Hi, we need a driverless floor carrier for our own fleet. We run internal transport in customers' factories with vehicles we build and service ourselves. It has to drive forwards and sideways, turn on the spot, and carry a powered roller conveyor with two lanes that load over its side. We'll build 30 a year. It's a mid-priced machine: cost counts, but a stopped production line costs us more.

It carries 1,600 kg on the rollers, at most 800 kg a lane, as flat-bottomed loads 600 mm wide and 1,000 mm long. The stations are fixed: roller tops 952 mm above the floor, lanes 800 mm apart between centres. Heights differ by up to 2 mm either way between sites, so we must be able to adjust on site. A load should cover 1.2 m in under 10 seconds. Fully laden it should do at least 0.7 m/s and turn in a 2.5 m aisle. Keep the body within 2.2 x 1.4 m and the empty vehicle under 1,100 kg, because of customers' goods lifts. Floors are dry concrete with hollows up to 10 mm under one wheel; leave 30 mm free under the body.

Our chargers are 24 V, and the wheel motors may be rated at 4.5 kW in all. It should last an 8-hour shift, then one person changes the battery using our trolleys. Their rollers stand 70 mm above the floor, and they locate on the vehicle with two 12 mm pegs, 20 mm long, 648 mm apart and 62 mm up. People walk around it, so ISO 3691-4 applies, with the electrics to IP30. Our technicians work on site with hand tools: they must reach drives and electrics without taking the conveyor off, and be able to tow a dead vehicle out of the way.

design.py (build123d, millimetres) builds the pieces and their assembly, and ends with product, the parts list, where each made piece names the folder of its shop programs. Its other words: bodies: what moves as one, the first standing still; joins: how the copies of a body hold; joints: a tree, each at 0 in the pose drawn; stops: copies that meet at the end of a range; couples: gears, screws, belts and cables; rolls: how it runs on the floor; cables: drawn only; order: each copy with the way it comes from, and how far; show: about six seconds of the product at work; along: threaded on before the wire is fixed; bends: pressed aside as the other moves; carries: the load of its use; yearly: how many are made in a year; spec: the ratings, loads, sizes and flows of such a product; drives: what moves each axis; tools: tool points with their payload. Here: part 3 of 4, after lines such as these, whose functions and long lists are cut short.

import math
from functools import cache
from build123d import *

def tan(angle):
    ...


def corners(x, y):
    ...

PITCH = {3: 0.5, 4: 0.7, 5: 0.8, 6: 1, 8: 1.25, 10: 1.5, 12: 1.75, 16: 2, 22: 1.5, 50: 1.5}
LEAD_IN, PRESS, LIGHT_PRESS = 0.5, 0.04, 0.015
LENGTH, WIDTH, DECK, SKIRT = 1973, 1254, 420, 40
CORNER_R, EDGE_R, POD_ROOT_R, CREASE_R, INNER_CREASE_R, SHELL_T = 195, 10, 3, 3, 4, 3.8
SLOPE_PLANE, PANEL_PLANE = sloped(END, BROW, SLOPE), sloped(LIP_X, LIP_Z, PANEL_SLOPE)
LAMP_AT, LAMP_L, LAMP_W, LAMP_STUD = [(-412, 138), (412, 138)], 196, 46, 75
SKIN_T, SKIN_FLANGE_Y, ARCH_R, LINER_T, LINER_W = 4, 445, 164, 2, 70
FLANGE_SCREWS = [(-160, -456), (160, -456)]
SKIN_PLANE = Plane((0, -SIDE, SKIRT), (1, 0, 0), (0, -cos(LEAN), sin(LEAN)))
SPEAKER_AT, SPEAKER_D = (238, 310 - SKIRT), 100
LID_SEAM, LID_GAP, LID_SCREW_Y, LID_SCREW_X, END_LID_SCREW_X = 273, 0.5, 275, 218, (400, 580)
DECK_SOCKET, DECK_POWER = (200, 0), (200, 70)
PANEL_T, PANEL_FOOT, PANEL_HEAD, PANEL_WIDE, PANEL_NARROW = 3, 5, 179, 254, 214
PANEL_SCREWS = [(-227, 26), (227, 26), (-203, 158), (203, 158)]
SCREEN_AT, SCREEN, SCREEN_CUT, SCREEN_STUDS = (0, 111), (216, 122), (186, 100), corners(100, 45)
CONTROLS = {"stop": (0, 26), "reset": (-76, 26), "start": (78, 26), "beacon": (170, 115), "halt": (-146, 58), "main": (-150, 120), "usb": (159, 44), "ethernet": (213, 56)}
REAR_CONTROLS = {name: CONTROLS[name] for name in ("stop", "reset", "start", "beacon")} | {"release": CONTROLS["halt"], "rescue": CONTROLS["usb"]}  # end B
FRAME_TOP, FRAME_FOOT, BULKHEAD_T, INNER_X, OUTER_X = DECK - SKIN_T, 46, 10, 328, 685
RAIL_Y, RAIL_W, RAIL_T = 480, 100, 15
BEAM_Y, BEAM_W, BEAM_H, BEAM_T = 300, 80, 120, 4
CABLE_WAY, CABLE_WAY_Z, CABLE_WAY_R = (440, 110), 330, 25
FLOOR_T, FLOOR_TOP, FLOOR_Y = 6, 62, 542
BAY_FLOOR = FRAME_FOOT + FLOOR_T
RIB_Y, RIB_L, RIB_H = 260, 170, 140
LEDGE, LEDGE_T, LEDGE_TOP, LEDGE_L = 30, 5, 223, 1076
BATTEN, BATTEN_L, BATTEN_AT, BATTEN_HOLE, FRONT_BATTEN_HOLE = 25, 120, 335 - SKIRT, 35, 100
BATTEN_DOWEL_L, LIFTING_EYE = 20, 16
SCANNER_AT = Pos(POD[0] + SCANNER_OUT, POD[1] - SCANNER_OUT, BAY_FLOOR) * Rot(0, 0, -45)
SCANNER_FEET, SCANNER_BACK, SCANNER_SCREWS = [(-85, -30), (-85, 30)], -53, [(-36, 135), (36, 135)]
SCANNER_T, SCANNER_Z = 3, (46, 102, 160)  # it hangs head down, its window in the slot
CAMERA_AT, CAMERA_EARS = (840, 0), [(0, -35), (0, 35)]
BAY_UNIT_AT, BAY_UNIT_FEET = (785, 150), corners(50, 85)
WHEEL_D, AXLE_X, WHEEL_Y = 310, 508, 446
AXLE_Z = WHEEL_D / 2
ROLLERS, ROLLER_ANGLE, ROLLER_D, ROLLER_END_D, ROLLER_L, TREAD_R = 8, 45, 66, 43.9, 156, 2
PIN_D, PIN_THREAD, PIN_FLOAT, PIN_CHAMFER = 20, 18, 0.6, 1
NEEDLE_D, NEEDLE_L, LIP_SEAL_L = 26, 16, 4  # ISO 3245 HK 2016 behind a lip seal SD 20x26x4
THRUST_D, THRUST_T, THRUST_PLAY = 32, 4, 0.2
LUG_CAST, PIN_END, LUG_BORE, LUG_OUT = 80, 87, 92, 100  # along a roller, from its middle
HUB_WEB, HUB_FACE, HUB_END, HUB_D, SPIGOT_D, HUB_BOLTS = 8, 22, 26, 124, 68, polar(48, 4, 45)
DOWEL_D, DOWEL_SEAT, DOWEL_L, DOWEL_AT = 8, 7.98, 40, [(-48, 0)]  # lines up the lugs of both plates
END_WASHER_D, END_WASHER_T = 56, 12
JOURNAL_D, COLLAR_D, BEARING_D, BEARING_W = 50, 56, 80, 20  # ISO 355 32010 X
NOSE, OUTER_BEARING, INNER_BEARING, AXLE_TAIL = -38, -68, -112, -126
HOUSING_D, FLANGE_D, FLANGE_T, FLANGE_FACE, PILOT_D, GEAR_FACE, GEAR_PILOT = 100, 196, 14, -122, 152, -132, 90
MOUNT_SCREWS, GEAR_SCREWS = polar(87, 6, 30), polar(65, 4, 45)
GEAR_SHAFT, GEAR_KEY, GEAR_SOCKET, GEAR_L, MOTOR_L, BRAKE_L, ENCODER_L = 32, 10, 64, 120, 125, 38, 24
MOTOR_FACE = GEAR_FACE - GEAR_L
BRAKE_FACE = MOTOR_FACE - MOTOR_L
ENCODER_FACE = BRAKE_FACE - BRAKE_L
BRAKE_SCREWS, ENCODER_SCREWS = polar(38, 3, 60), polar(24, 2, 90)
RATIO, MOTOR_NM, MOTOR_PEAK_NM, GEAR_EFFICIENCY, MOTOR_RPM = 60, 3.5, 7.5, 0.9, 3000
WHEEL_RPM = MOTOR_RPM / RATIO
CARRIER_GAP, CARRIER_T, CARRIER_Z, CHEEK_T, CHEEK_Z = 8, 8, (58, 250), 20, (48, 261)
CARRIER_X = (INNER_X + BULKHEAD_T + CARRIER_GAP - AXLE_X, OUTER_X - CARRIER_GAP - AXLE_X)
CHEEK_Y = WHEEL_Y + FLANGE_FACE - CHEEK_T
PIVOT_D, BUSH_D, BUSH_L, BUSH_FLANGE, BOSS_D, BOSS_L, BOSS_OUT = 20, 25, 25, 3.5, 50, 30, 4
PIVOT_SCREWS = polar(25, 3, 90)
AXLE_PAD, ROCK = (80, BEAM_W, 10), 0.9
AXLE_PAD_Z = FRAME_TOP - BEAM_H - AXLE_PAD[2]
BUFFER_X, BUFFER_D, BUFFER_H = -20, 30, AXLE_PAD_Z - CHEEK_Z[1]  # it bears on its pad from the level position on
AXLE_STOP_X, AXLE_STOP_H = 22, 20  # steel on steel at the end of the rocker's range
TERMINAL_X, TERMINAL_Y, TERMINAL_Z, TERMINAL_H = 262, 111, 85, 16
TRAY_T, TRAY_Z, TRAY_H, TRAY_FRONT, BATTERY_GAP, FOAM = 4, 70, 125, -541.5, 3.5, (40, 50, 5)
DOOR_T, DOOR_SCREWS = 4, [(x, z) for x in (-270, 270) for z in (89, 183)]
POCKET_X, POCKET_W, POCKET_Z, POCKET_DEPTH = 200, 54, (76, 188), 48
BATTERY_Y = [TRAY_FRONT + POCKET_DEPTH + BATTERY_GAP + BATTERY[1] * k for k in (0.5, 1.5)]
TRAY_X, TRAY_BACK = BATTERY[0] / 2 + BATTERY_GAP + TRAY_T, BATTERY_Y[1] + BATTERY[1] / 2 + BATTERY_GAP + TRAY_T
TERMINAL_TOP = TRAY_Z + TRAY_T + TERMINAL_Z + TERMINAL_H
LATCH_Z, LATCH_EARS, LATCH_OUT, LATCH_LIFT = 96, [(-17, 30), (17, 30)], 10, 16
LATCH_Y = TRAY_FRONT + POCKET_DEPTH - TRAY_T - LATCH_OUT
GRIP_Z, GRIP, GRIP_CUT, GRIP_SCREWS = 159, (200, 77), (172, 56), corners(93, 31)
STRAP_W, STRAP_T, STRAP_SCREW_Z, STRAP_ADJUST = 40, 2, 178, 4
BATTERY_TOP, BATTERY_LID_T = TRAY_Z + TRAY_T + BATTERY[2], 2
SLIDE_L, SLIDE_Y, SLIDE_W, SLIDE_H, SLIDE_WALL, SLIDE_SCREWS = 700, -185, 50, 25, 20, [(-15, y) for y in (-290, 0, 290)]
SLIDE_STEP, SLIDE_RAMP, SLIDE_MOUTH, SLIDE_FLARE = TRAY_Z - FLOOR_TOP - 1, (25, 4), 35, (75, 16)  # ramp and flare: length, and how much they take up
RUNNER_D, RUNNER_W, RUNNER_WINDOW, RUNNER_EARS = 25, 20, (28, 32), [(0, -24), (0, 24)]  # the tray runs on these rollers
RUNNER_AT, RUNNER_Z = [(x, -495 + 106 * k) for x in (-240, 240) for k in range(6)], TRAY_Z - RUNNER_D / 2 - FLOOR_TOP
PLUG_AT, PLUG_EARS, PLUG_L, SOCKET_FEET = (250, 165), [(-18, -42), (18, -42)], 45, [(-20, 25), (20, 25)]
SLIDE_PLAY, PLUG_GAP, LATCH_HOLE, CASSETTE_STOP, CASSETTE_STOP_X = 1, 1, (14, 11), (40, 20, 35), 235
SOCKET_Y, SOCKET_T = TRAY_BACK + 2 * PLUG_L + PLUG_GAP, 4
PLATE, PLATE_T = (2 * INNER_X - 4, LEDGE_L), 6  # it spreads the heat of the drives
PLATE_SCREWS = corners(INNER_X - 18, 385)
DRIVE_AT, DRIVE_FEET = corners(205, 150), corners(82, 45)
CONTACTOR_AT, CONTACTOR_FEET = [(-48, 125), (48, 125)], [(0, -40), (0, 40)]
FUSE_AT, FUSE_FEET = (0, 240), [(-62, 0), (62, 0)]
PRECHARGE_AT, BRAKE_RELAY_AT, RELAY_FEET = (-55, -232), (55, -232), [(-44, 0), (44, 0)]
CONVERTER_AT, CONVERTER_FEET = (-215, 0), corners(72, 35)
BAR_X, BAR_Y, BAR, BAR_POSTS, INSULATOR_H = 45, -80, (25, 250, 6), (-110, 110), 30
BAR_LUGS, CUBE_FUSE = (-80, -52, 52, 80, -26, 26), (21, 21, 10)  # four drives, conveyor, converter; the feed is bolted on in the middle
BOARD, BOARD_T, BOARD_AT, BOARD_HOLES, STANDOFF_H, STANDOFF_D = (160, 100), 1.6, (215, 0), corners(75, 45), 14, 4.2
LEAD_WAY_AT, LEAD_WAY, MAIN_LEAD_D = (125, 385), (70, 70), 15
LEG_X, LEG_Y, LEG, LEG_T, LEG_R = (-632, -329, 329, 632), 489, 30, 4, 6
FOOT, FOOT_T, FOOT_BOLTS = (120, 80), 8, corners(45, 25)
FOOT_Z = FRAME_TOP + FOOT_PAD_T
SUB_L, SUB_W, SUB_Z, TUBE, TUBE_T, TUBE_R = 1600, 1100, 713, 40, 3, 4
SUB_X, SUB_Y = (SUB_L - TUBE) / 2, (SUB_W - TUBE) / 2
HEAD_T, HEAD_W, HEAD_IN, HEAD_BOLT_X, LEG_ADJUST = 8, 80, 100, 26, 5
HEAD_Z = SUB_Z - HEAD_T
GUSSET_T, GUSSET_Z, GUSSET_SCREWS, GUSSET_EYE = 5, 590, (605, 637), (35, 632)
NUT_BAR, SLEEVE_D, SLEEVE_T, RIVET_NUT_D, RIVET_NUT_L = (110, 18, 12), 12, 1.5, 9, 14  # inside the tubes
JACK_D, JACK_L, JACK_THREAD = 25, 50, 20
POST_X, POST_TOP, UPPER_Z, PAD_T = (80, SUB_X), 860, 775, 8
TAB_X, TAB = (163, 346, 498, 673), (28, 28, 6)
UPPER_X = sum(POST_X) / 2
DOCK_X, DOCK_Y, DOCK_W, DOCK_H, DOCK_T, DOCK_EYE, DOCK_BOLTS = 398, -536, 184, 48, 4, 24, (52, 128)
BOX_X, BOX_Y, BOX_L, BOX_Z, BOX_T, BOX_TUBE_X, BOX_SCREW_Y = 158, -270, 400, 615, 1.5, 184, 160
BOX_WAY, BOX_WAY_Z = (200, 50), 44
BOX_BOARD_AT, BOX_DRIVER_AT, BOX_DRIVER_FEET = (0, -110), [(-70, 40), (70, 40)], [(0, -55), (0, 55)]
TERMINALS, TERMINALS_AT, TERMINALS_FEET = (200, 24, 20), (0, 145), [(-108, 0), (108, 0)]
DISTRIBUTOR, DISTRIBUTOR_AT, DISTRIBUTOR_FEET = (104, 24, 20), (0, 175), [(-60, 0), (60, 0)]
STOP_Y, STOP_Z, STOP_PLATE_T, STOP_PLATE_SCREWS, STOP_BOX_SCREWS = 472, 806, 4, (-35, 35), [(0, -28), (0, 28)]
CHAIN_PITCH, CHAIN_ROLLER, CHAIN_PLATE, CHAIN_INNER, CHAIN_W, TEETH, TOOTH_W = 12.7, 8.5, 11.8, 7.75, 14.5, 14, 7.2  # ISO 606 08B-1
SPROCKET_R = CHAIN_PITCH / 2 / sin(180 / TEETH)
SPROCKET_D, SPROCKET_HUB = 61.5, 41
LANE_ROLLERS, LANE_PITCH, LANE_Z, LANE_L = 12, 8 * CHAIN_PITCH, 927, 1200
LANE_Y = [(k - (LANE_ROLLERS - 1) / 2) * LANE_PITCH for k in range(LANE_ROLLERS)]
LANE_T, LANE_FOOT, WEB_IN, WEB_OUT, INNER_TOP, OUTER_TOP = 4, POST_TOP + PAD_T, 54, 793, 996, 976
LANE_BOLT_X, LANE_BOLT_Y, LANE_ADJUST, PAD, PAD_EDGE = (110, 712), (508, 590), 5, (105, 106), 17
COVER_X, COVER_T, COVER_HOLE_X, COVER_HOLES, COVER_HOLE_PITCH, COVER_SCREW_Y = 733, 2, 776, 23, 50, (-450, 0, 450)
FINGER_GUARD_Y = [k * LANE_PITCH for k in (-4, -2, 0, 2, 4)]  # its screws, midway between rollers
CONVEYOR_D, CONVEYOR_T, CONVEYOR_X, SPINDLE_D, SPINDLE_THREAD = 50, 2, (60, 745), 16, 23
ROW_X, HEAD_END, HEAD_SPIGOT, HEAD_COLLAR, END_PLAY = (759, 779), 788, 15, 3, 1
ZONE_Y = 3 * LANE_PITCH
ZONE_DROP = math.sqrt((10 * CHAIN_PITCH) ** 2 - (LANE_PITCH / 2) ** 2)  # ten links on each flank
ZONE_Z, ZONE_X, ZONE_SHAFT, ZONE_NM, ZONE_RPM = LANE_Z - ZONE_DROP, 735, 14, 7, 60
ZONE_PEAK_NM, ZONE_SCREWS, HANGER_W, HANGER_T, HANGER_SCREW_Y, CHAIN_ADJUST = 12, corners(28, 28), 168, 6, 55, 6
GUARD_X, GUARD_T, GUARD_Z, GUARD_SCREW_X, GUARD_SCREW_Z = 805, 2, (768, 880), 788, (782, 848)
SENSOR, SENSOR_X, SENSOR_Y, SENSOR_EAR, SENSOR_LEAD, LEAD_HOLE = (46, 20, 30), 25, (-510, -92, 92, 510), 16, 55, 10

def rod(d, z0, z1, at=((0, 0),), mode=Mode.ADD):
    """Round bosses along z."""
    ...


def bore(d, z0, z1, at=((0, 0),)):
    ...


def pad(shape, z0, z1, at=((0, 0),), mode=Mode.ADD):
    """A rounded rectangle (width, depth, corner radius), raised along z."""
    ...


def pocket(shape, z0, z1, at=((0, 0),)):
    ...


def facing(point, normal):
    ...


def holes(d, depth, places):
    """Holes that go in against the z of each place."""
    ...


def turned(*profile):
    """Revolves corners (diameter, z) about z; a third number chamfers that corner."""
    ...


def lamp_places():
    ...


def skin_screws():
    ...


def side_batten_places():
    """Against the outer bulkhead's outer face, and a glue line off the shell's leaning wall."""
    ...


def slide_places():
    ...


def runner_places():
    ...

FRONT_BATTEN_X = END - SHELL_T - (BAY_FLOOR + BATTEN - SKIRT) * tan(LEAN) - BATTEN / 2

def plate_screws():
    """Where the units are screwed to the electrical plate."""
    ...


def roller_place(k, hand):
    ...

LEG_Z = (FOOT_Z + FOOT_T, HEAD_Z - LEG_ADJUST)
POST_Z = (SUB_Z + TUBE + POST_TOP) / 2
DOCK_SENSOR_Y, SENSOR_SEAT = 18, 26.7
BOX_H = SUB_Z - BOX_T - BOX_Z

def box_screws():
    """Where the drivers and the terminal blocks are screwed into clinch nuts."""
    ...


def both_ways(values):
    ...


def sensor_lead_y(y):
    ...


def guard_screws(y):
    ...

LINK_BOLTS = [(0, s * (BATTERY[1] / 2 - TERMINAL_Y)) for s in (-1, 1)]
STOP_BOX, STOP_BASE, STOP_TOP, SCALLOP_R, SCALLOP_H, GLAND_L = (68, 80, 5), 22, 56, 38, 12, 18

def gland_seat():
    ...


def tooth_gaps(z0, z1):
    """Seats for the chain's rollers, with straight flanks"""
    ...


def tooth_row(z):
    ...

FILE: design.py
@cache
def make_sprocket_head(wall=CONVEYOR_T):
    """The roller's driven end"""
    end, spigot, bearing = CONVEYOR_X[1], CONVEYOR_D - 2 * wall, HEAD_END - 11
    with BuildPart() as head:
        turned((29, end - HEAD_SPIGOT), (spigot, end - HEAD_SPIGOT, 1), (spigot, end), (CONVEYOR_D, end), (CONVEYOR_D, end + HEAD_COLLAR), (SPROCKET_HUB, end + HEAD_COLLAR),
               *tooth_row(ROW_X[0]), *tooth_row(ROW_X[1]), (SPROCKET_HUB, HEAD_END, LEAD_IN), (SPINDLE_D + 0.1, HEAD_END), (SPINDLE_D + 0.1, bearing), (29, bearing))
        tooth_gaps(ROW_X[0] - TOOTH_W, HEAD_END)
    return head.part


SPROCKET_ENDS, SET_SCREW_Z, ZONE_KEYWAY = (-10, 18), 12, (9.3, 5)  # DIN 6885, 5 x 5


@cache
def make_motor_sprocket():
    """About its teeth"""
    back, front = SPROCKET_ENDS
    with BuildPart() as sprocket:
        turned((ZONE_SHAFT, back, LEAD_IN), (SPROCKET_HUB, back, LEAD_IN), *tooth_row(0), (SPROCKET_HUB, front, LEAD_IN), (ZONE_SHAFT, front, LEAD_IN))
        tooth_gaps(-TOOTH_W, TOOTH_W)
        pocket(ZONE_KEYWAY, back, front, [(ZONE_KEYWAY[0] / 2, 0)])
        holes(6, SPROCKET_HUB / 2, [facing((0, SPROCKET_HUB / 2, SET_SCREW_Z), (0, 1, 0))])
    return sprocket.part


@cache
def make_roller_cap(wall=CONVEYOR_T):
    x, seat = CONVEYOR_X[0], CONVEYOR_D - 2 * wall
    with BuildPart() as cap:
        turned((SPINDLE_D + 0.1, x - 2), (CONVEYOR_D, x - 2, LEAD_IN), (CONVEYOR_D, x), (seat, x), (seat, x + 20, 1), (SPINDLE_D + 0.1, x + 20))
    return cap.part


def chain(centres, links):
    """Side plates round the sprockets, with rollers on the free runs only"""
    with BuildSketch() as plates:
        for size, mode in ((SPROCKET_R + CHAIN_PLATE / 2, Mode.ADD), (SPROCKET_R - CHAIN_PLATE / 2, Mode.SUBTRACT)):
            add(offset(Polygon(*centres, align=None, mode=Mode.PRIVATE), size, mode=Mode.PRIVATE) if len(centres) > 2 else SlotCenterToCenter(LANE_PITCH, 2 * size, rotation=90, mode=Mode.PRIVATE), mode=mode)
    rollers = []
    for a, b, count in zip(centres, centres[1:] + centres[:1], links):
        run = (Vector(b) - Vector(a)).normalized()
        rollers += [tuple(Vector(a) + Vector(run.Y, -run.X) * SPROCKET_R + run * k * CHAIN_PITCH)[:2] for k in range(2, count - 1)]
    with BuildPart() as loop:
        for s in (-1, 1):
            extrude(Plane.XY.offset(s * CHAIN_INNER / 2) * plates.sketch, amount=(CHAIN_W - CHAIN_INNER) / 2, dir=(0, 0, s))
        rod(CHAIN_ROLLER, -CHAIN_INNER / 2, CHAIN_INNER / 2, rollers)
    return loop.part


@cache
def make_roller_chain():
    return chain([(0, -LANE_PITCH / 2), (0, LANE_PITCH / 2)], (8, 8))


@cache
def make_motor_chain():
    return chain([(0, -LANE_PITCH / 2), (0, LANE_PITCH / 2), (-ZONE_DROP, 0)], (8, 10, 10))


ZONE_MOTOR = (-6, 160, -34)  # the middle of the motor's tail


@cache
def make_gearmotor():
    with BuildPart() as case:
        pad((76, 76, 6), -66, 0)
        rod(30, 0, 3)
        with BuildSketch(Plane.XZ):
            with Locations((ZONE_MOTOR[0], ZONE_MOTOR[2])):
                Circle(31.5)
        extrude(amount=-ZONE_MOTOR[1])
        bore(15.1, -55, 3)
        bore(50, -40, -20)
        bore(6, -14, 0, ZONE_SCREWS)
    return case.part


@cache
def make_gearmotor_shaft():
    seat = ROW_X[0] - ZONE_X + SPROCKET_ENDS[0]
    with BuildPart() as shaft:
        rod(15, -54, seat)
        rod(48, -39.9, -20.1)
        rod(ZONE_SHAFT - 0.02, seat, seat + 28)
        pad((5, 4.98), seat + 3, seat + 25, [(6.5, 0)])
    return shaft.part


# ---------------------------------------------------------------- where the copies go, and in what order

PLACES, FASTENERS, BODIES = {}, {}, {"frame": []}
JOINS, JOINTS, COUPLES, DRIVES, STOPS, BENDS, GROUPS, WHEELS = [], [], [], [], [], [], [], []
UP, DOWN, EAST, WEST, NORTH, SOUTH = (0, 0, 1), (0, 0, -1), (1, 0, 0), (-1, 0, 0), (0, 1, 0), (0, -1, 0)
HALVES = (Rot(0, 0, 0), Rot(0, 0, 180))
FLIP = Rot(180, 0, 0)
SCREW_NAMES = {"ISO4762": "Cap screw", "ISO4017": "Hex bolt", "DIN6921": "Flange bolt", "ISO7380": "Button screw", "ISO10642": "Countersunk screw", "ISO4026": "Set screw"}
NUT_NAMES = {"ISO4032": "Nut", "ISO10511": "Nyloc nut", "DIN6923": "Flange nut"}


def thread(male, d, z0, z1, x=0, y=0):
    return {"male": male, "d": d, "pitch": PITCH[d], "from": [x, y, z0], "to": [x, y, z1]}


def point(at, *local):
    return [round(v, 4) for v in (at * Pos(*local)).position] if local else [round(v, 4) for v in at.position]


def way(at, direction=UP):
    return [round(v, 6) for v in (at * Pos(*direction)).position - at.position]


def copy(piece, at, body="frame"):
    PLACES.setdefault(piece, []).append(at)
    BODIES.setdefault(body, []).append(f"{piece}-{len(PLACES[piece])}")
    return BODIES[body][-1]


def join(kind, name, *others):
    JOINS.extend([name, other, kind] for other in others)


def hinge(name, on, at, axis=UP, **more):
    JOINTS.append({"name": name, "type": "hinge", "on": on, "moves": name, "at": point(at), "axis": way(at, axis), **more})
    return name


class Bench:
    """One stage of assembly. Ways are given in the stage's own frame."""

    def __init__(self, name=None, frame=Location(), body="frame"):
        self.name, self.frame, self.body, self.steps = name, frame, body, []

    def bring(self, names, side=UP, travel=60, **more):
        self.steps.append({"put": list(names), "from": way(self.frame, side), "travel": travel, **more} if self.steps else {"put": list(names)})
        return names

    def put(self, piece, at=Location(), side=UP, travel=60, body=None):
        return self.bring([copy(piece, self.frame * at, body or self.body)], side, travel)[0]

    def unit(self, parts, at=Location(), side=UP, travel=60):
        """The parts of one bought unit: names, or (name, body) for a part that moves."""
        parts = [(part, self.body) if isinstance(part, str) else part for part in parts]
        return self.bring([copy(piece, self.frame * at, body) for piece, body in parts], side, travel)

    def in_place(self, piece, at, how):
        self.steps.append({"put": [copy(piece, self.frame * at, self.body)], "in_place": how})
        return self.steps[-1]["put"][0]

    def by_way_of(self, *moves):
        """The last step takes several straight moves, from its place outward."""
        self.steps[-1] = {"put": self.steps[-1]["put"], "path": [way(self.frame, move) for move in moves]}

    def fit(self, piece, places, travel, body=None):
        """Copies that each come in along their own z."""
        sides = {}
        for at in places:
            at = self.frame * (Pos(*at) if isinstance(at, tuple) else at)
            sides.setdefault(tuple(way(at)), []).append(copy(piece, at, body or self.body))
        self.steps += [{"put": names, "from": list(side), "travel": travel} for side, names in sides.items()]
        return [name for names in sides.values() for name in names]

    def screws(self, standard, d, length, places, body=None):
        """Flange bolts lock by their serrations; all other screws go in with thread locker, which is no piece"""
        piece = f"{SCREW_NAMES[standard]} M{d}x{length}"
        FASTENERS[piece] = {"bought": f"{standard} M{d}x{length}", "finish": "blackened steel" if standard == "ISO4762" or d > 12 else "zinc steel"}
        if standard == "DIN6921":
            FASTENERS[piece] |= {"bought": f"serrated flange bolt DIN 6921 M{d}x{length}", "material": "steel", "threads": [thread(True, d, 0, -length)]}
        return self.fit(piece, places, length + 2, body)

    def nuts(self, standard, d, places):
        piece = f"{NUT_NAMES[standard]} M{d}"
        FASTENERS[piece] = {"bought": f"{standard} M{d}"}
        if standard == "DIN6923":
            FASTENERS[piece] = {"bought": f"serrated flange nut DIN 6923 M{d}", "material": "steel", "finish": "zinc steel", "threads": [thread(False, d, 0, d)]}
        return self.fit(piece, places, 2 * d + 8)

    def mount(self, bench, side=UP, travel=100):
        GROUPS.append({"group": bench.name, "steps": bench.steps})
        self.bring([f"@{bench.name}"], side, travel)


def raised(points, z, at=Location()):
    return [at * Pos(x, y, z) for x, y in points]


def build_wheel(name, at, hand):
    """Two plates on a hub, and eight free rollers between their lugs."""
    bench, plate = Bench(f"{name} assembly", at, name), "Right wheel plate" if hand > 0 else "Left wheel plate"
    hub = bench.put("Wheel hub")
    join("press", hub, *bench.fit("Hub dowel", raised(DOWEL_AT, -DOWEL_L / 2), DOWEL_L))
    bench.put(plate)
    bench.put(plate, FLIP, DOWN)
    bench.put("Hub ring", travel=90)
    bench.screws("ISO4017", 12, 60, raised(HUB_BOLTS, HUB_END))
    bench.nuts("DIN6923", 12, raised(HUB_BOLTS, HUB_FACE, FLIP))
    treads = []
    for k in range(ROLLERS):
        seat = roller_place(k, hand)
        body = hinge(f"{name} roller {k + 1}", name, at * seat)
        roller = Bench(f"{body} assembly", at * seat, body)
        core = roller.put("Roller core")
        tread = roller.put("Roller tread", travel=ROLLER_L + 5)  # pressed and cured round the core in the mould
        join("overmould", tread, core)
        treads.append(tread)
        ends = [Pos(0, 0, ROLLER_L / 2), FLIP * Pos(0, 0, ROLLER_L / 2)]
        join("press", core, *roller.fit("Needle bearing", [end * Pos(0, 0, -LIP_SEAL_L) for end in ends], 25))  # greased for life
        join("press", core, *roller.fit("Roller seal", ends, 10))
        pin = roller.put("Roller pin", travel=2 * PIN_END + 5, body=name)
        join("press", pin, *roller.fit("Thrust bearing", [end * Pos(0, 0, THRUST_PLAY) for end in ends], 15, name))
        bench.mount(roller, way(seat, EAST), 80)
        bench.screws("ISO4762", 8, 16, [seat * Pos(0, 0, LUG_BORE)])
        bench.fit("Shoulder screw", [seat * FLIP * Pos(0, 0, PIN_END - PIN_FLOAT)], 25)
    WHEELS.append([name, *treads])
    return bench


def build_drive(name, at, carrier):
    """A cartridge of housing, bearings, axle, gearbox, motor, brake and encoder."""
    bench, rotor = Bench(f"{name} drive", at, carrier), f"{name} motor"
    forward = UP if way(at)[1] > 0 else DOWN
    hinge(name, carrier, at, forward)
    hinge(rotor, carrier, at * Pos(0, 0, MOTOR_FACE), forward)
    case = bench.put("Bearing housing")
    rings = [("Bearing cup", carrier), ("Bearing cone", name)]
    outer = bench.unit(rings, Pos(0, 0, OUTER_BEARING))
    seal = bench.put("Shaft seal", Pos(0, 0, NOSE - 8))
    axle = bench.put("Wheel axle", travel=100, body=name)  # a tube through the housing's open back bears the outer cone
    inner = bench.unit(rings, Pos(0, 0, INNER_BEARING + BEARING_W) * FLIP, DOWN)  # a stepped sleeve presses both rings, with the axle's end and the housing's nose on the anvil
    join("press", case, seal, outer[0], inner[0])
    join("press", axle, outer[1], inner[1])
    bench.put("Lock nut", Pos(0, 0, INNER_BEARING), DOWN, body=name)
    bench.put("Wheel key", side=EAST, travel=20, body=name)
    _, output, sun = bench.unit(["Gearbox", ("Gearbox output", name), ("Gearbox input", rotor)], Pos(0, 0, GEAR_FACE), DOWN)
    bench.screws("ISO4762", 8, 40, raised(GEAR_SCREWS, FLANGE_FACE + FLANGE_T))
    motor = bench.unit(["Servo stator", ("Servo rotor", rotor)], Pos(0, 0, MOTOR_FACE), DOWN)
    bench.screws("ISO4762", 8, 25, raised(GEAR_SCREWS, 12 - MOTOR_FACE, FLIP))
    bench.unit(["Brake magnet", ("Brake disc", rotor)], Pos(0, 0, BRAKE_FACE), DOWN)
    bench.screws("ISO4762", 5, 45, raised(BRAKE_SCREWS, -ENCODER_FACE, FLIP))
    _, disc = bench.unit(["Encoder body", ("Encoder disc", rotor)], Pos(0, 0, ENCODER_FACE), DOWN)
    join("press", disc, motor[1])  # held by the encoder's own clamp ring
    bench.screws("ISO4762", 3, 25, raised(ENCODER_SCREWS, ENCODER_L - 4 - ENCODER_FACE, FLIP))
    COUPLES.append({"follows": rotor, "drive": name, "ratio": RATIO, "between": [sun, output], "unit": True})
    DRIVES.append({"joint": name, "by": motor, "rated": round(MOTOR_NM * RATIO * GEAR_EFFICIENCY), "peak": round(MOTOR_PEAK_NM * RATIO * GEAR_EFFICIENCY), "speed": WHEEL_RPM * 6, "brake": True})
    return bench


def drive_place(end, side):
    return Location(Plane((end * AXLE_X, side * WHEEL_Y, AXLE_Z), UP, (0, side, 0)))


def wheel_name(end, side):
    return f"wheel {'A' if end < 0 else 'B'} {'near' if side < 0 else 'far'}"


def build_axle(end, body):
    """A welded carrier with both drives and wheels of one end."""
    half = Rot(0, 0, 90 - 90 * end)
    bench, middle = Bench(f"axle {'A' if end < 0 else 'B'} assembly", Location(), body), half * Pos(AXLE_X, 0, 0)
    channel = bench.put("Carrier channel", middle)
    for s in (-1, 1):
        join("weld", bench.put("Carrier cheek", middle * Pos(0, s * (CHEEK_Y + CHEEK_T / 2), AXLE_Z) * Rot(90, 0, 0), (0, s * end, 0)), channel)
    seats = [middle * facing((x + s * BOSS_OUT, 0, AXLE_Z), (s, 0, 0)) for x, s in zip(CARRIER_X, (-1, 1))]
    bosses = bench.fit("Pivot boss", seats, BOSS_L + 5)
    join("weld", channel, *bosses)
    for boss, bush in zip(bosses, bench.fit("Pivot bush", seats, BUSH_L + 5)):
        join("press", boss, bush)
    tops = [middle * Pos(0, s * (CHEEK_Y + CHEEK_T / 2), CHEEK_Z[1]) for s in (-1, 1)]
    stops = bench.fit("Axle stop" if body != "frame" else "Axle block", [top * Pos(AXLE_STOP_X, 0, 0) for top in tops], 15)
    buffers = bench.fit("Rubber buffer", [top * Pos(BUFFER_X, 0, 0) for top in tops if body != "frame"], 15)
    for side in (-1, 1):
        name, at = wheel_name(end, side), drive_place(end, side)
        bench.mount(build_drive(name, at, body), (0, side, 0), 340)
        bench.screws("ISO4762", 10, 30, raised(MOUNT_SCREWS, FLANGE_FACE + FLANGE_T, at))
        bench.mount(build_wheel(name, at, end * side), (0, side, 0), 120)
        bench.put("End washer", at * Pos(0, 0, HUB_END), (0, side, 0), 70, name)
        bench.screws("DIN6921", 16, 35, [at * Pos(0, 0, HUB_END + END_WASHER_T)], name)
    return bench, stops, buffers

def build_frame():
    bench = Bench("frame weldment")
    floor = bench.put("Tunnel floor", Pos(0, 0, FLOOR_TOP))
    walls = []
    for half in HALVES:
        out = way(half, EAST)
        walls.append(bench.put("Inner bulkhead", half * Location(Plane.YZ.offset(INNER_X)), out))
        join("weld", walls[-1], floor, bench.put("Ledge", half * Pos(INNER_X, 0, LEDGE_TOP) * Rot(0, 180, 0), travel=220))
    beams = [bench.put("Deck beam", half * Pos(0, -BEAM_Y, FRAME_TOP - BEAM_H / 2), travel=130) for half in HALVES]
    rails = [bench.put("Top rail", half * Pos(0, -RAIL_Y, FRAME_TOP)) for half in HALVES]
    for half in HALVES:
        out = way(half, EAST)
        walls.append(bench.put("Outer bulkhead", half * Location(Plane.YZ.offset(OUTER_X)), out))
        bay = bench.put("Bay floor", half * Pos(0, 0, BAY_FLOOR), out)
        join("weld", bay, walls[-1])
        for s in (-1, 1):
            join("weld", bench.put("Bay rib", half * Pos(OUTER_X + BULKHEAD_T, s * RIB_Y, BAY_FLOOR) * Rot(90, 0, 0), out, 230), bay, walls[-1])
    for wall in walls:
        join("weld", wall, *beams, *rails)
    pads = {end: [bench.put("Axle pad", Pos(end * AXLE_X, side * BEAM_Y, AXLE_PAD_Z), DOWN) for side in (-1, 1)] for end in (-1, 1)}
    for k, beam in enumerate(beams):
        join("weld", beam, pads[-1][k], pads[1][k])
    blocks = bench.fit("Cassette stop", [(s * CASSETTE_STOP_X, TRAY_BACK + CASSETTE_STOP[1] / 2, FLOOR_TOP) for s in (-1, 1)], 30)
    join("weld", floor, *blocks)
    return bench, walls, pads, blocks


def build_board(bench, sheet, at):
    join("press", sheet, *bench.bring([copy("Standoff", bench.frame * at * Pos(x, y)) for x, y in BOARD_HOLES], DOWN, 15))
    bench.put("Controller board", at * Pos(0, 0, STANDOFF_H), travel=110)
    bench.screws("ISO4762", 3, 8, raised(BOARD_HOLES, STANDOFF_H + BOARD_T, at))


def build_electrics():
    bench = Bench("electrics", Pos(0, 0, LEDGE_TOP))
    plate = bench.put("Electrical plate")
    build_board(bench, plate, Pos(*BOARD_AT))
    join("snap", bench.put("Plate grommet", Pos(*LEAD_WAY_AT)), plate)
    bench.fit("Servo drive", [Pos(x, y, PLATE_T) * Rot(0, 0, 0 if x > 0 else 180) for x, y in DRIVE_AT], 70)
    bench.fit("Contactor", raised(CONTACTOR_AT, PLATE_T), 70)
    bench.put("Main fuse", Pos(*FUSE_AT, PLATE_T))
    bench.put("Precharge unit", Pos(*PRECHARGE_AT, PLATE_T))
    bench.put("Brake relay", Pos(*BRAKE_RELAY_AT, PLATE_T))
    bench.put("Converter", Pos(*CONVERTER_AT, PLATE_T))
    bench.screws("ISO4762", 5, 10, raised(plate_screws(), PLATE_T + 4))
    posts, top = [(x, BAR_Y + y) for x in (-BAR_X, BAR_X) for y in BAR_POSTS], PLATE_T + INSULATOR_H
    bench.fit("Insulator", raised(posts, PLATE_T), 70)
    bench.fit("Busbar", [(x, BAR_Y, top) for x in (-BAR_X, BAR_X)], 40)
    fused, bare = [(-BAR_X, BAR_Y + y) for y in BAR_LUGS[:5]], [(BAR_X, BAR_Y + y) for y in BAR_LUGS]
    bench.fit("Drive fuse", raised(fused[:4], top + BAR[2]), 20)
    bench.fit("Deck fuse", raised(fused[4:], top + BAR[2]), 20)
    bench.screws("ISO4017", 6, 16, raised(fused, top + BAR[2] + CUBE_FUSE[2]))
    bench.screws("ISO4017", 6, 12, raised(posts + bare, top + BAR[2]))
    bench.screws("ISO4017", 8, 12, [(x, BAR_Y, top + BAR[2]) for x in (-BAR_X, BAR_X)])
    return bench


def build_cassette():
    bench = Bench("cassette assembly", Location(), "cassette")
    face = Pos(0, TRAY_FRONT, 0) * Rot(90, 0, 0)
    door = Bench("door", Location(), "cassette")
    plate = door.put("Cassette door", face)
    for s in (-1, 1):
        box = door.put("Latch pocket", Pos(s * POCKET_X, TRAY_FRONT), NORTH)
        join("weld", box, plate)
        join("glue", door.put("Foam pad", Location(Plane((s * POCKET_X, TRAY_FRONT + POCKET_DEPTH, 160), EAST, NORTH)), NORTH), box)
    door.put("Door grip", face * Pos(0, GRIP_Z, DOOR_T), SOUTH)
    door.screws("ISO7380", 4, 8, raised(GRIP_SCREWS, 2.5, face * Pos(0, GRIP_Z, DOOR_T)))
    tray = bench.put("Cassette tray")
    walls = [Plane((s * (TRAY_X - TRAY_T), y, 115), NORTH, (-s, 0, 0)) for s in (-1, 1) for y in BATTERY_Y]
    walls += [Plane((s * POCKET_X / 2, TRAY_BACK - TRAY_T, 160), EAST, SOUTH) for s in (-1, 1)]
    join("glue", tray, *bench.fit("Foam pad", map(Location, walls), 20))  # the blocks squeeze them by 30%
    bench.mount(door, SOUTH)
    bench.screws("ISO10642", 4, 8, raised(DOOR_SCREWS, DOOR_T, face))
    socket_at = Location(Plane((PLUG_AT[0], TRAY_BACK, PLUG_AT[1]), WEST, NORTH))
    bench.put("Battery socket", socket_at, NORTH)
    bench.screws("ISO4762", 4, 10, raised(PLUG_EARS, 5, socket_at))
    for y in BATTERY_Y:
        bench.put("Battery", Pos(0, y, TRAY_Z + TRAY_T), travel=140)
    link = Pos(TERMINAL_X, sum(BATTERY_Y) / 2, TERMINAL_TOP)
    bench.put("Battery fuse", link)
    bench.screws("ISO4017", 8, 12, raised(LINK_BOLTS, 2, link))
    bench.put("Battery lid", Pos(0, 0, BATTERY_TOP))
    bench.fit("Battery strap", [(0, y, 0) for y in BATTERY_Y], 50)
    bench.screws("ISO7380", 4, 6, [facing((s * (TRAY_X + STRAP_T), y, STRAP_SCREW_Z), (s, 0, 0)) for s in (-1, 1) for y in BATTERY_Y])
    return bench, tray


def fit_stop(bench, at):
    bench.fit("Stop legend", [at], 20)
    bench.unit(["Stop collar", "Stop mushroom"], at * Pos(0, 0, 1), way(at), 25)
    bench.fit("Contact block", [at * Pos(0, 0, -PANEL_T) * FLIP], 20)


def build_panel(front, half):
    bench = Bench(f"panel {'A' if front else 'B'}", half * Location(PANEL_PLANE))
    bench.put("Front panel" if front else "Rear panel")
    fittings = {"reset": (["Button bezel", "Blue cap"], "Contact block"), "start": (["Button bezel", "Green cap"], "Contact block"), "halt": (["Button bezel", "Red cap"], "Contact block"),
                "beacon": (["Beacon base", "Beacon dome"], "Panel nut"), "main": (["Main switch", "Main knob"], "Switch block"), "usb": (["USB socket"], "Panel nut"), "ethernet": (["Ethernet socket"], "Panel nut"),
                "release": (["Key switch"], "Contact block"), "rescue": (["Power socket"], "Panel nut")}
    for name, place in (CONTROLS if front else REAR_CONTROLS).items():
        at = Pos(*place, PANEL_T)
        if name == "stop":
            fit_stop(bench, at)
        else:
            bench.unit(fittings[name][0], at, travel=25)
            bench.fit(fittings[name][1], [at * Pos(0, 0, -PANEL_T) * FLIP], 20)
    if front:
        join("glue", *bench.unit(["Screen frame", "Screen glass"], Pos(*SCREEN_AT, PANEL_T)))
        bench.nuts("ISO10511", 4, raised(SCREEN_STUDS, 0, Pos(*SCREEN_AT) * FLIP))
    return bench


def build_end(front, half):
    bench = Bench(f"end {'A' if front else 'B'}", half)
    shell = bench.put("End shell")
    for at in side_batten_places():
        join("glue", bench.put("Side batten", at, WEST), shell)
    batten = bench.put("Front batten", Pos(FRONT_BATTEN_X, 0, BAY_FLOOR), WEST, 230)
    join("glue", batten, shell)
    join("press", batten, *bench.fit("Batten dowel", [Pos(FRONT_BATTEN_X, y, FRAME_FOOT + BATTEN_DOWEL_L) * FLIP for y in both_ways([FRONT_BATTEN_HOLE])], 30))
    panel = Location(PANEL_PLANE)
    join("glue", shell, *bench.fit("Bonded nut", [panel * Pos(u, v, -SHELL_T) * FLIP for u, v in PANEL_SCREWS], 15))  # the panel comes off from outside
    bench.mount(build_panel(front, half), way(panel))
    bench.screws("ISO7380", 5, 16, raised(PANEL_SCREWS, PANEL_T, panel))
    for at in lamp_places():
        bench.unit(["Lamp bezel", "Lamp lens"], at, way(at), 20)
        bench.nuts("ISO10511", 5, [at * Pos(0, v, -SHELL_T) * FLIP for v in (-LAMP_STUD, LAMP_STUD)])
    return bench


def build_skin(piece, half):
    bench, face = Bench(f"{piece.lower()} assembly", half), Location(SKIN_PLANE)
    skin = bench.put(piece)
    for s in (-1, 1):
        join("weld", bench.put("Arch liner", face * Pos(s * AXLE_X, AXLE_Z - SKIRT, -SKIN_T), NORTH), skin)
    join("glue", bench.put("Speaker", face * Pos(*SPEAKER_AT), way(face, DOWN)), skin)
    return bench


def upright(x, y, z):
    """A tube that is drawn along x stands up, its drilled face toward -x."""
    return Location(Plane((x, y, z), UP, WEST))


def build_leg(number, at, corner):
    bench, head = Bench(f"leg {number}", at), Bench(f"leg head {number}", at)
    foot = bench.put("Foot", Pos(0, 0, FOOT_Z))
    leg = bench.put("Leg", upright(0, 0, sum(LEG_Z) / 2))
    join("weld", leg, foot, bench.put("Nut bar", upright(LEG_T - LEG / 2, 0, LEG_Z[1]), travel=NUT_BAR[0] + 5))
    jack = Pos(0, -(LEG + JACK_D) / 2, LEG_Z[1] - JACK_L)
    if corner:
        join("weld", bench.put("Jack boss", jack, SOUTH), leg)
    gusset = Location(Plane.YZ.offset(-LEG / 2 - GUSSET_T))
    join("weld", head.put("Leg head", Pos(0, 0, HEAD_Z)), head.put("Gusset", gusset, DOWN))
    bench.mount(head, WEST)
    bench.screws("DIN6921", 10, 20, [facing((-LEG / 2 - GUSSET_T, 0, z), WEST) for z in GUSSET_SCREWS])
    if corner:
        screw = Bench(f"jack screw {number}", at)
        screw.screws("ISO4017", 10, 90, [jack * Pos(0, 0, JACK_L + LEG_ADJUST - 90) * FLIP])
        screw.steps[0] = {"put": screw.steps[0]["put"]}
        FASTENERS["Nut M10"] = {"bought": "ISO4032 M10"}
        screw.put("Nut M10", jack * FLIP, UP, 70)
        bench.mount(screw, DOWN, 60)
    return bench


def build_subframe():
    bench, z = Bench("subframe"), SUB_Z + TUBE / 2
    longs = [bench.put("Long tube", Pos(0, -SUB_Y, z))]
    crosses = [bench.put("Cross tube" if x in LEG_X else "Box tube", Pos(x, 0, z) * Rot(0, 0, 90)) for x in (*LEG_X, -BOX_TUBE_X, BOX_TUBE_X)]
    seats = [(member, [Pos(s * BOX_TUBE_X, BOX_Y + v, SUB_Z) * FLIP for v in (-BOX_SCREW_Y, BOX_SCREW_Y)]) for member, s in zip(crosses[-2:], (-1, 1))]
    crosses += [bench.put("End tube", half * Pos(SUB_X, 0, z) * Rot(0, 0, 90)) for half in HALVES]
    longs.append(bench.put("Long tube", HALVES[1] * Pos(0, -SUB_Y, z), NORTH))
    for member in crosses:
        join("weld", member, *longs)
    for side, long_tube in zip((-1, 1), longs):
        join("weld", long_tube, *bench.fit("Bolt sleeve", [(x + s * HEAD_BOLT_X, side * SUB_Y, SUB_Z + TUBE) for x in LEG_X for s in (-1, 1)], 50))
        for end in (-1, 1):
            posts = [bench.put("Stop post" if end * x == -SUB_X else "Post", upright(end * x, side * SUB_Y, POST_Z)) for x in POST_X]
            join("weld", long_tube, *posts)
            upper = bench.put("Upper tube", Pos(end * UPPER_X, side * SUB_Y, UPPER_Z + TUBE / 2) * Rot(0, 0, 90 - 90 * end), travel=100)
            join("weld", upper, *posts, *bench.fit("Bolt sleeve", dock_bolts(end, side), 50))
            tabs = [Pos(end * x, side * (SUB_W / 2 + 2), UPPER_Z + TUBE) * Rot(0, 0, 90 + 90 * side) for x in TAB_X]
            join("weld", upper, *bench.fit("Guard tab", tabs, 60))
            for post, x, turn in zip(posts, LANE_BOLT_X, (180, 0)):
                join("weld", bench.put("Rail pad", Pos(end * x, side * sum(LANE_BOLT_Y) / 2, POST_TOP) * Rot(0, 0, turn + 90 - 90 * end)), post)
            if end < 0:
                seats.append((posts[1], [stop_place(side) * Pos(SUB_Y - STOP_Y, v) for v in STOP_PLATE_SCREWS]))
    for member, places in seats:
        join("crimp", member, *bench.fit("Rivet nut", places, 20))
    return bench


def dock_bolts(end, side):
    return [facing((end * (DOCK_X + u), side * SUB_W / 2, UPPER_Z + TUBE / 2), (0, side, 0)) for u in DOCK_BOLTS]


def dock_place(end, side):
    return Pos(end * DOCK_X, -side * DOCK_Y, UPPER_Z + TUBE) * Rot(0, 0, 90 + 90 * side)


def stop_place(side):
    return Location(Plane((-SUB_L / 2, side * STOP_Y, STOP_Z), (0, side, 0), WEST))


def build_box():
    bench = Bench("conveyor box", Pos(0, BOX_Y, BOX_Z))
    box = bench.put("Control box")
    join("press", box, *bench.fit("Clinch nut", [at * FLIP for at in raised(box_screws(), 0)], 10))
    build_board(bench, box, Pos(*BOX_BOARD_AT))
    join("snap", bench.put("Box grommet", Pos(0, BOX_L / 2, BOX_WAY_Z) * Rot(90, 0, 0), NORTH), box)
    bench.fit("Motor driver", raised(BOX_DRIVER_AT, BOX_T), 110)
    bench.put("Terminal block", Pos(*TERMINALS_AT, BOX_T), travel=110)
    bench.put("Sensor distributor", Pos(*DISTRIBUTOR_AT, BOX_T), travel=110)
    bench.screws("ISO4762", 3, 6, raised(box_screws(), BOX_T + 3))
    bench.put("Box lid", Pos(0, 0, BOX_H))
    return bench


def along_lane(x, y, z):
    """Rollers, sprockets and chains are drawn along z, with x up."""
    return Location(Plane((x, y, z), UP, EAST))


def gearmotor_place(side):
    return along_lane(ZONE_X, side * ZONE_Y, ZONE_Z) * Rot(0, 0, 90 - 90 * side)


def build_lane(letter, half):
    """Two zones of six rollers. Each gearmotor drives the two middle rollers, and short chains go on from there."""
    bench = Bench(f"lane {letter}", half)
    sense = UP if letter == "B" else DOWN
    bench.put("Outer rail")
    zones = {}
    for side in (-1, 1):
        name, at = f"lane {letter} drive {1 if side < 0 else 2}", gearmotor_place(side)
        drive = Bench(f"{name} assembly", half)
        hinge(name, "frame", half * at, sense)
        drive.put("Motor hanger", Pos(0, side * ZONE_Y))
        motor = drive.unit(["Gearmotor", ("Gearmotor shaft", name)], at, WEST)
        drive.screws("ISO4762", 6, 16, raised(ZONE_SCREWS, HANGER_T, at))
        seat = at * Pos(0, 0, ROW_X[0] - ZONE_X)
        zones[side] = (name, drive.put("Motor sprocket", seat, EAST, body=name))
        drive.screws("ISO4026", 6, 12, [seat * facing((0, ZONE_SHAFT / 2 + 12, SET_SCREW_Z), NORTH)], name)
        bench.mount(drive, DOWN)
        bench.screws("ISO4762", 6, 10, [(LANE_BOLT_X[1], side * ZONE_Y + s * HANGER_SCREW_Y, LANE_FOOT + LANE_T) for s in (-1, 1)])
        DRIVES.append({"joint": name, "by": motor, "rated": ZONE_NM, "peak": ZONE_PEAK_NM, "speed": ZONE_RPM * 6})
    bench.put("Finger guard")
    bench.screws("ISO7380", 4, 6, [(LANE_BOLT_X[1], y, LANE_FOOT + LANE_T + COVER_T) for y in FINGER_GUARD_Y])
    rollers = []
    for k, y in enumerate(LANE_Y):
        at = along_lane(0, y, LANE_Z)
        body = hinge(f"lane {letter} roller {k + 1}", "frame", half * at * Pos(0, 0, sum(CONVEYOR_X) / 2), sense)
        parts = ["Sprocket head", "Roller tube", "Roller cap", "Roller spindle"]
        if k in (0, LANE_ROLLERS - 1):
            parts = [f"End {part.lower()}" for part in parts]
        head, *_ = bench.unit([*[(part, body) for part in parts[:3]], parts[3]], at, WEST, 110)
        rollers.append((body, head))
    bench.screws("DIN6921", 8, 20, [facing((WEB_OUT + LANE_T, y, LANE_Z), EAST) for y in LANE_Y])
    rail = bench.put("Inner rail", side=WEST, travel=90)
    join("snap", rail, *bench.fit("Rail grommet", [(SENSOR_X, sensor_lead_y(y), INNER_TOP) for y in SENSOR_Y], 15))
    bench.screws("DIN6921", 8, 20, [facing((WEB_IN - LANE_T, y, LANE_Z), WEST) for y in LANE_Y])

    def couple(follower, driver, belt):
        COUPLES.append({"follows": follower[0], "drive": driver[0], "ratio": 1, "between": [follower[1], driver[1]], "belt": belt})

    for side, first in ((-1, 0), (1, LANE_ROLLERS // 2)):
        belt = bench.in_place("Motor chain", along_lane(ROW_X[0], side * ZONE_Y, LANE_Z), "opened")
        for k in (2, 3):
            couple(rollers[first + k], zones[side], belt)
        for follower, driver, row in ((1, 2, 1), (0, 1, 0), (4, 3, 1), (5, 4, 0)):
            belt = bench.in_place("Roller chain", along_lane(ROW_X[row], (LANE_Y[first + follower] + LANE_Y[first + driver]) / 2, LANE_Z), "opened")
            couple(rollers[first + follower], rollers[first + driver], belt)
        bench.put("Chain guard", Pos(0, side * ZONE_Y), EAST)
        bench.screws("ISO7380", 5, 8, [Pos(0, side * ZONE_Y) * at for at in guard_screws(HANGER_W / 2 + GUARD_T)])
    bench.fit("Cover spacer", [(COVER_HOLE_X, y, OUTER_TOP) for y in COVER_SCREW_Y], 15)
    bench.put("Chain cover", travel=130)
    bench.screws("ISO7380", 4, 8, [(COVER_HOLE_X, y, INNER_TOP) for y in COVER_SCREW_Y])
    bench.fit("Load sensor", [(SENSOR_X, y, INNER_TOP) for y in SENSOR_Y], 20)
    bench.screws("ISO4762", 3, 35, [(SENSOR_X + u, y, INNER_TOP + SENSOR[2]) for y in SENSOR_Y for u in (-SENSOR_EAR, SENSOR_EAR)])
    return bench


def build_vehicle():
    main = Bench()
    frame, walls, pads, blocks = build_frame()
    main.mount(frame)
    trims = [("Cable seal B", INNER_X), ("Cable seal A", INNER_X), ("Bulkhead grommet", OUTER_X), ("Bulkhead grommet", OUTER_X)]
    for wall, half, (trim, x) in zip(walls, HALVES * 2, trims):
        join("snap", main.put(trim, half * Location(Plane.YZ.offset(x)) * Pos(0, CABLE_WAY_Z), way(half, EAST), 20), wall)
    hinge("rocker", "frame", Pos(AXLE_X, 0, AXLE_Z), EAST, range=[-ROCK, ROCK])  # keeps all four wheels on an uneven floor
    for end, half, body in ((1, HALVES[0], "rocker"), (-1, HALVES[1], "frame")):
        axle, stops, buffers = build_axle(end, body)
        main.mount(axle, DOWN, 300)
        pins = [half * Location(Plane((x, 0, AXLE_Z), (0, s, 0), (s, 0, 0))) for x, s in ((INNER_X, -1), (OUTER_X + BULKHEAD_T, 1))]
        main.fit("Pivot pin", pins, 45)
        main.screws("ISO4762", 8, 16, [at * Pos(u, v, 8) for at in pins for u, v in PIVOT_SCREWS])
        if body == "rocker":
            STOPS.extend({"joint": body, "at": s * ROCK, "between": pair} for s, *pair in zip((-1, 1), stops, pads[end]))
            BENDS.extend(map(list, zip(buffers, pads[end])))
    for k, at in enumerate(runner_places(), 1):
        main.unit(["Runner case", ("Runner wheel", hinge(f"runner {k}", "frame", at * Pos(0, 0, RUNNER_Z), EAST))], at, travel=30)
    main.screws("ISO7380", 4, 8, [at * Pos(x, y, 2) for at in runner_places() for x, y in RUNNER_EARS])
    main.by_way_of((0, 0, 60))
    main.fit("Slide rail", slide_places(), 30)
    main.screws("ISO10642", 5, 12, [at * Pos(x, y, SLIDE_STEP - 1) for at in slide_places() for x, y in SLIDE_SCREWS])
    plug, plug_at = Bench("plug assembly"), Location(Plane((PLUG_AT[0], SOCKET_Y, PLUG_AT[1]), EAST, SOUTH))
    plug.put("Socket bracket", Pos(PLUG_AT[0], SOCKET_Y, FLOOR_TOP))
    plug.put("Battery plug", plug_at, SOUTH)
    plug.screws("ISO4762", 4, 10, raised(PLUG_EARS, 5, plug_at))
    main.mount(plug, travel=380)
    main.screws("ISO4762", 6, 10, raised(SOCKET_FEET, SOCKET_T, Pos(PLUG_AT[0], SOCKET_Y, FLOOR_TOP)))
    main.mount(build_electrics())
    main.by_way_of((0, 0, 3), (0, -1120, 0))
    main.screws("ISO4762", 5, 12, raised(PLATE_SCREWS, LEDGE_TOP + PLATE_T))
    for front, half in ((False, HALVES[0]), (True, HALVES[1])):
        scanner = Bench(f"scanner {'A' if front else 'B'}", half * SCANNER_AT)
        scanner.put("Scanner bracket")
        scanner.unit(["Scanner body", "Scanner head"], side=EAST)
        scanner.screws("ISO4762", 5, 10, [facing((SCANNER_BACK - SCANNER_T, y, z), WEST) for y, z in SCANNER_SCREWS])
        main.mount(scanner)
        main.screws("ISO4762", 6, 10, raised(SCANNER_FEET, SCANNER_T, half * SCANNER_AT))
        camera, unit = half * Pos(*CAMERA_AT, BAY_FLOOR), half * Pos(*BAY_UNIT_AT, BAY_FLOOR)
        main.put("Line camera", camera)
        main.put("Safety controller" if front else "Computer", unit)
        main.screws("ISO4762", 5, 10, raised(CAMERA_EARS, 4, camera) + raised(BAY_UNIT_FEET, 4, unit))
    lid = Bench("middle lid assembly", Pos(0, 0, DECK))
    lid.put("Middle lid")
    lid.put("Deck socket", Pos(*DECK_SOCKET))
    lid.put("Power socket", Pos(*DECK_POWER))
    lid.fit("Panel nut", [Pos(*at, -SKIN_T) * FLIP for at in (DECK_SOCKET, DECK_POWER)], 20)
    main.mount(lid)
    for half in HALVES:
        main.put("End lid", half * Pos(0, 0, DECK))
    main.screws("ISO10642", 4, 8, raised([at for x in (LID_SCREW_X, *END_LID_SCREW_X) for at in corners(x, LID_SCREW_Y)], DECK))
    return main, blocks[0]


def add_covers(main):
    """Shells and skins go on under the finished conveyor, and so come off again for service."""
    for front, half in ((False, HALVES[0]), (True, HALVES[1])):
        main.mount(build_end(front, half))
        main.by_way_of((0, 0, 175), way(half, (320, 0, 0)))
        for at, side in zip(side_batten_places(), (-1, 1)):
            main.screws("ISO4762", 6, 25, [half * at * Pos(0, v, -BULKHEAD_T) * FLIP for v in (-BATTEN_HOLE, BATTEN_HOLE)])
            main.by_way_of(way(half, (-30, 0, 0)), way(half, (0, side * 150, 0)))
    for piece, half in zip(("Door skin", "Far skin"), HALVES):
        main.mount(build_skin(piece, half), way(half, SOUTH), 120)
        main.screws("ISO10642", 5, 12, [half * at for at in skin_screws()])
        main.screws("ISO10642", 4, 12, raised(FLANGE_SCREWS, DECK, half))


def add_cassette(main, block):
    # The cassette is drawn out onto the trolley of a charging station, which is left out
    JOINTS.append({"name": "cassette", "type": "slide", "on": "frame", "moves": "cassette", "at": [0, SLIDE_Y, TRAY_Z], "axis": list(SOUTH), "range": [0, 700],
                   "comes_out": True, "lifts_off": True, "after": {"latch A": LATCH_LIFT, "latch B": LATCH_LIFT}})
    cassette, tray = build_cassette()
    main.mount(cassette, SOUTH, 720)
    for s, name in ((-1, "latch A"), (1, "latch B")):
        at = Pos(s * POCKET_X, LATCH_Y, LATCH_Z)
        body, bolt = main.unit([("Latch body", "cassette"), ("Latch bolt", name)], at)
        main.by_way_of((0, 0, 22), (0, -80, 0))
        main.screws("ISO7380", 4, 8, [at * facing((u, LATCH_OUT - 3, v), SOUTH) for u, v in LATCH_EARS], "cassette")
        main.by_way_of((0, -80, 0))
        JOINTS.append({"name": name, "type": "slide", "on": "cassette", "moves": name, "at": point(at), "axis": list(UP), "range": [0, LATCH_LIFT]})
        STOPS.extend({"joint": name, "at": v, "between": [bolt, body]} for v in (0, LATCH_LIFT))
    STOPS.append({"joint": "cassette", "at": 0, "between": [tray, block]})


def add_conveyor(main):
    legs = [(half * Pos(x, -LEG_Y), abs(x) == max(LEG_X)) for half in HALVES for x in LEG_X]
    main.fit("Foot pad", [at * Pos(0, 0, FRAME_TOP) for at, _ in legs], 20)
    for number, (at, corner) in enumerate(legs, 1):
        main.mount(build_leg(number, at, corner))
    main.screws("DIN6921", 8, 25, [at * Pos(x, y, FOOT_Z + FOOT_T) for at, _ in legs for x, y in FOOT_BOLTS])
    main.mount(build_subframe())
    for half in HALVES:
        bolts = [(x + s * HEAD_BOLT_X, -SUB_Y) for x in LEG_X for s in (-1, 1)]
        main.nuts("ISO10511", 8, raised(bolts, SUB_Z + TUBE, half))
        main.by_way_of(way(half, (0, -80, 0)))
        main.screws("ISO7380", 8, 60, [at * FLIP for at in raised(bolts, HEAD_Z, half)])
    main.mount(build_box(), SOUTH, 20)
    main.screws("ISO4017", 6, 20, raised(corners(BOX_TUBE_X, BOX_SCREW_Y), 0, Pos(0, BOX_Y, SUB_Z - 2 * BOX_T) * FLIP))
    for end, side in corners(1, 1):
        at = dock_place(end, side)
        main.put("Dock bracket", at)
        main.screws("DIN6921", 6, 50, dock_bolts(end, side))
        main.nuts("DIN6923", 6, [bolt * Pos(0, 0, -TUBE - DOCK_T) * FLIP for bolt in dock_bolts(end, side)])
        main.put("Docking sensor", at * Pos(0, DOCK_SENSOR_Y, DOCK_T))
        main.screws("ISO4762", 3, 30, [at * Pos(u, DOCK_SENSOR_Y, DOCK_T + SENSOR_SEAT) for u in (-SENSOR_EAR, SENSOR_EAR)])
    for letter, half in zip("BA", HALVES):
        main.mount(build_lane(letter, half), travel=250)
        for y in both_ways(LANE_BOLT_Y):
            main.screws("ISO4762", 8, 12, [half * Pos(x, y, LANE_FOOT + LANE_T) for x in LANE_BOLT_X])
            main.by_way_of((0, 0, 14), (0, 0, 140) if abs(y) < LANE_Y[-1] else way(half, (0, math.copysign(60, y), 0)))
    for side in (-1, 1):
        at = stop_place(side)
        main.put("Stop plate", at, WEST)
        main.screws("ISO4017", 6, 20, [at * Pos(SUB_Y - STOP_Y, v, STOP_PLATE_T) for v in STOP_PLATE_SCREWS])
        base = at * Pos(0, 0, STOP_PLATE_T)
        main.bring([copy("Stop base", base), copy("Stop gland", base * gland_seat())], WEST)
        main.screws("ISO4762", 4, 8, raised(STOP_BOX_SCREWS, STOP_PLATE_T + 3, at))
        cover = Bench(f"stop box {'near' if side < 0 else 'far'}", base)
        cover.put("Stop cover")
        fit_stop(cover, Pos(0, 0, STOP_TOP))
        main.mount(cover, WEST)  # by its own four captive screws


LINE, CASSETTE_BLOCK = build_vehicle()
add_conveyor(LINE)
add_covers(LINE)
add_cassette(LINE, CASSETTE_BLOCK)


# ---------------------------------------------------------------- wiring
# 24 V traction: two 12 V 158 Ah blocks, in series through a 400 A fuse -> 500 A connector -> 355 A fuse -> 500 A contactors K1, K2 -> busbars; 70 mm2.
#   220 A at rated power (85% efficiency); 480 A at peak torque, for the second or two of a start, which both fuses bear for minutes.
#   Plus bar -> four 125 A fuses -> 25 mm2 -> servo drives (60 A, 120 A peak) -> motor cable (3 x 10 mm2). Each drive reads its encoder.
#   Before K1 and K2 close, the precharge relay fills the drives through 4.7 ohms, from the main switch by way of the conveyor's fuse.
# 24 V conveyor: plus bar -> 30 A fuse -> 6 mm2 -> 40 A power socket -> terminal block -> two dual drivers -> four gearmotors.
#   One lane runs at a time: 2 x 4.8 A, 2 x 8.2 A at peak torque, and 20 A at the driver's limit.
# 24 V auxiliary: 30 A fuse -> main switch -> converter, 15 A -> controller board, computer, safety controller, brake relay, and 2 A to the 18-pin socket.
#   Controller board, behind its own 4 A fuse: four lamps, two beacons and two sounders on its outputs. It makes its own 5 V, 0.5 A.
#   The second board reads the load and docking sensors, whose leads end on the distributor, and commands the two drivers.
#   CAN is one chain, ended by the two boards: board, four drives, safety controller, computer, 18-pin socket, both drivers, second board.
#   Computer: both scanners' data, line cameras, touch panel, USB and Ethernet.
#   Safety controller, in: both scanners, four stop buttons, the panels' buttons and key, the mirror contacts of K1 and K2,
#   and all four encoders, tapped at the drives' plugs; by their speed and direction it switches the scanners' fields and watches the creep at a station.
#   Out: the coils of K1 and K2, the precharge relay, each drive's safe torque off, and the brake relay, which alone feeds the four brakes (0.8 A each).
# Every stop is ramped (SS1): the drives brake into the battery at 1 m/s2, as they also start; then torque off and the brakes follow.
# A dead vehicle is towed with the key on panel B turned: it keeps K1 and K2 open, and lifts the brakes from 24 V fed into the socket on the same panel.
# Battery and busbar leads are single cores; every other cable has all the cores of its circuit. Lugs, plugs and ties are left off
CABLES = []
RED_LEAD, BLACK_LEAD, GREY_LEAD, ORANGE_LEAD, YELLOW_LEAD = "#b82018 rubber", "black rubber", "#77797d rubber", "#e07818 rubber", "#d8c020 rubber"
BUS_LEAD, ENCODER_LEAD = "#6a3c8c rubber", "#2f7a44 rubber"
PLATE_TOP, BAY_DROP, UNIT_TOPS = LEDGE_TOP + PLATE_T, OUTER_X + 27, (BAY_FLOOR + 60, BAY_FLOOR + 70)
BOARD_PLUGS = {"supply": (-58, -42), "bus": (-30, -42), "link": (-5, -42), "inputs": (38, -42)} | {f"out {k + 1}": (-59.5 + 17 * k, 42) for k in range(8)}


def cable(d, finish, *route, starts_on="frame", body="frame"):
    """Straight runs, with bends of a little over three diameters."""
    stops = [Vector(*p) for p in route]
    runs = [(b - a).normalized() for a, b in zip(stops, stops[1:])]
    through = [(stops[0], runs[0])]
    for corner, before, after in zip(stops[1:], runs, runs[1:]):
        back = max(3.1 * d * tan(before.get_angle(after) / 2), d)
        through += [(corner - before * back, before), (corner + after * back, after)]
    through.append((stops[-1], runs[-1]))
    CABLES.append({"d": d, "finish": finish, "through": [[body if k else starts_on, [round(v, 2) for v in p], [round(v, 4) for v in run]] for k, (p, run) in enumerate(through)]})


def rise(p, z):
    return [p, (p[0], p[1], z)]


def hop(a, b, z):
    return rise(a, z) + rise(b, z)[::-1]


def to_bay(half, y, z, *tail):
    """Through both bulkheads of one end and down behind its panel; the tail is given as for end B."""
    return [point(half, *p) for p in ((INNER_X + 90, y, z), (BAY_DROP, y, z), *tail)]


def behind_panel(at, depth, y):
    """From the drop behind the panel to the back of one of its units."""
    back, clear = (point(Location(PANEL_PLANE), *at, -depth - more) for more in (0, 30))
    return [(BAY_DROP, y, 155), (clear[0], clear[1], 155), clear, back]


def board_plug(name, board=Pos(*BOARD_AT, LEDGE_TOP)):
    return point(board, *BOARD_PLUGS[name], STANDOFF_H + BOARD_T)


def to_unit(k, lane):
    """Down to the computer (0) or the safety controller (1), from their drop."""
    x = BAY_UNIT_AT[0] - 15
    return [(BAY_DROP, lane, 160), (x, lane, 160), (x, lane, UNIT_TOPS[k])]


def from_unit(k, lane, z):
    return to_bay(HALVES[k], lane, z, *to_unit(k, lane))[::-1]


def on_relay(at, terminals):
    return {name: (at[0] + u, at[1] + v, PLATE_TOP + 48) for name, (u, v) in terminals.items()}


def under_deck(socket, u, v):
    return socket[0] + u, socket[1] + v, DECK - 16
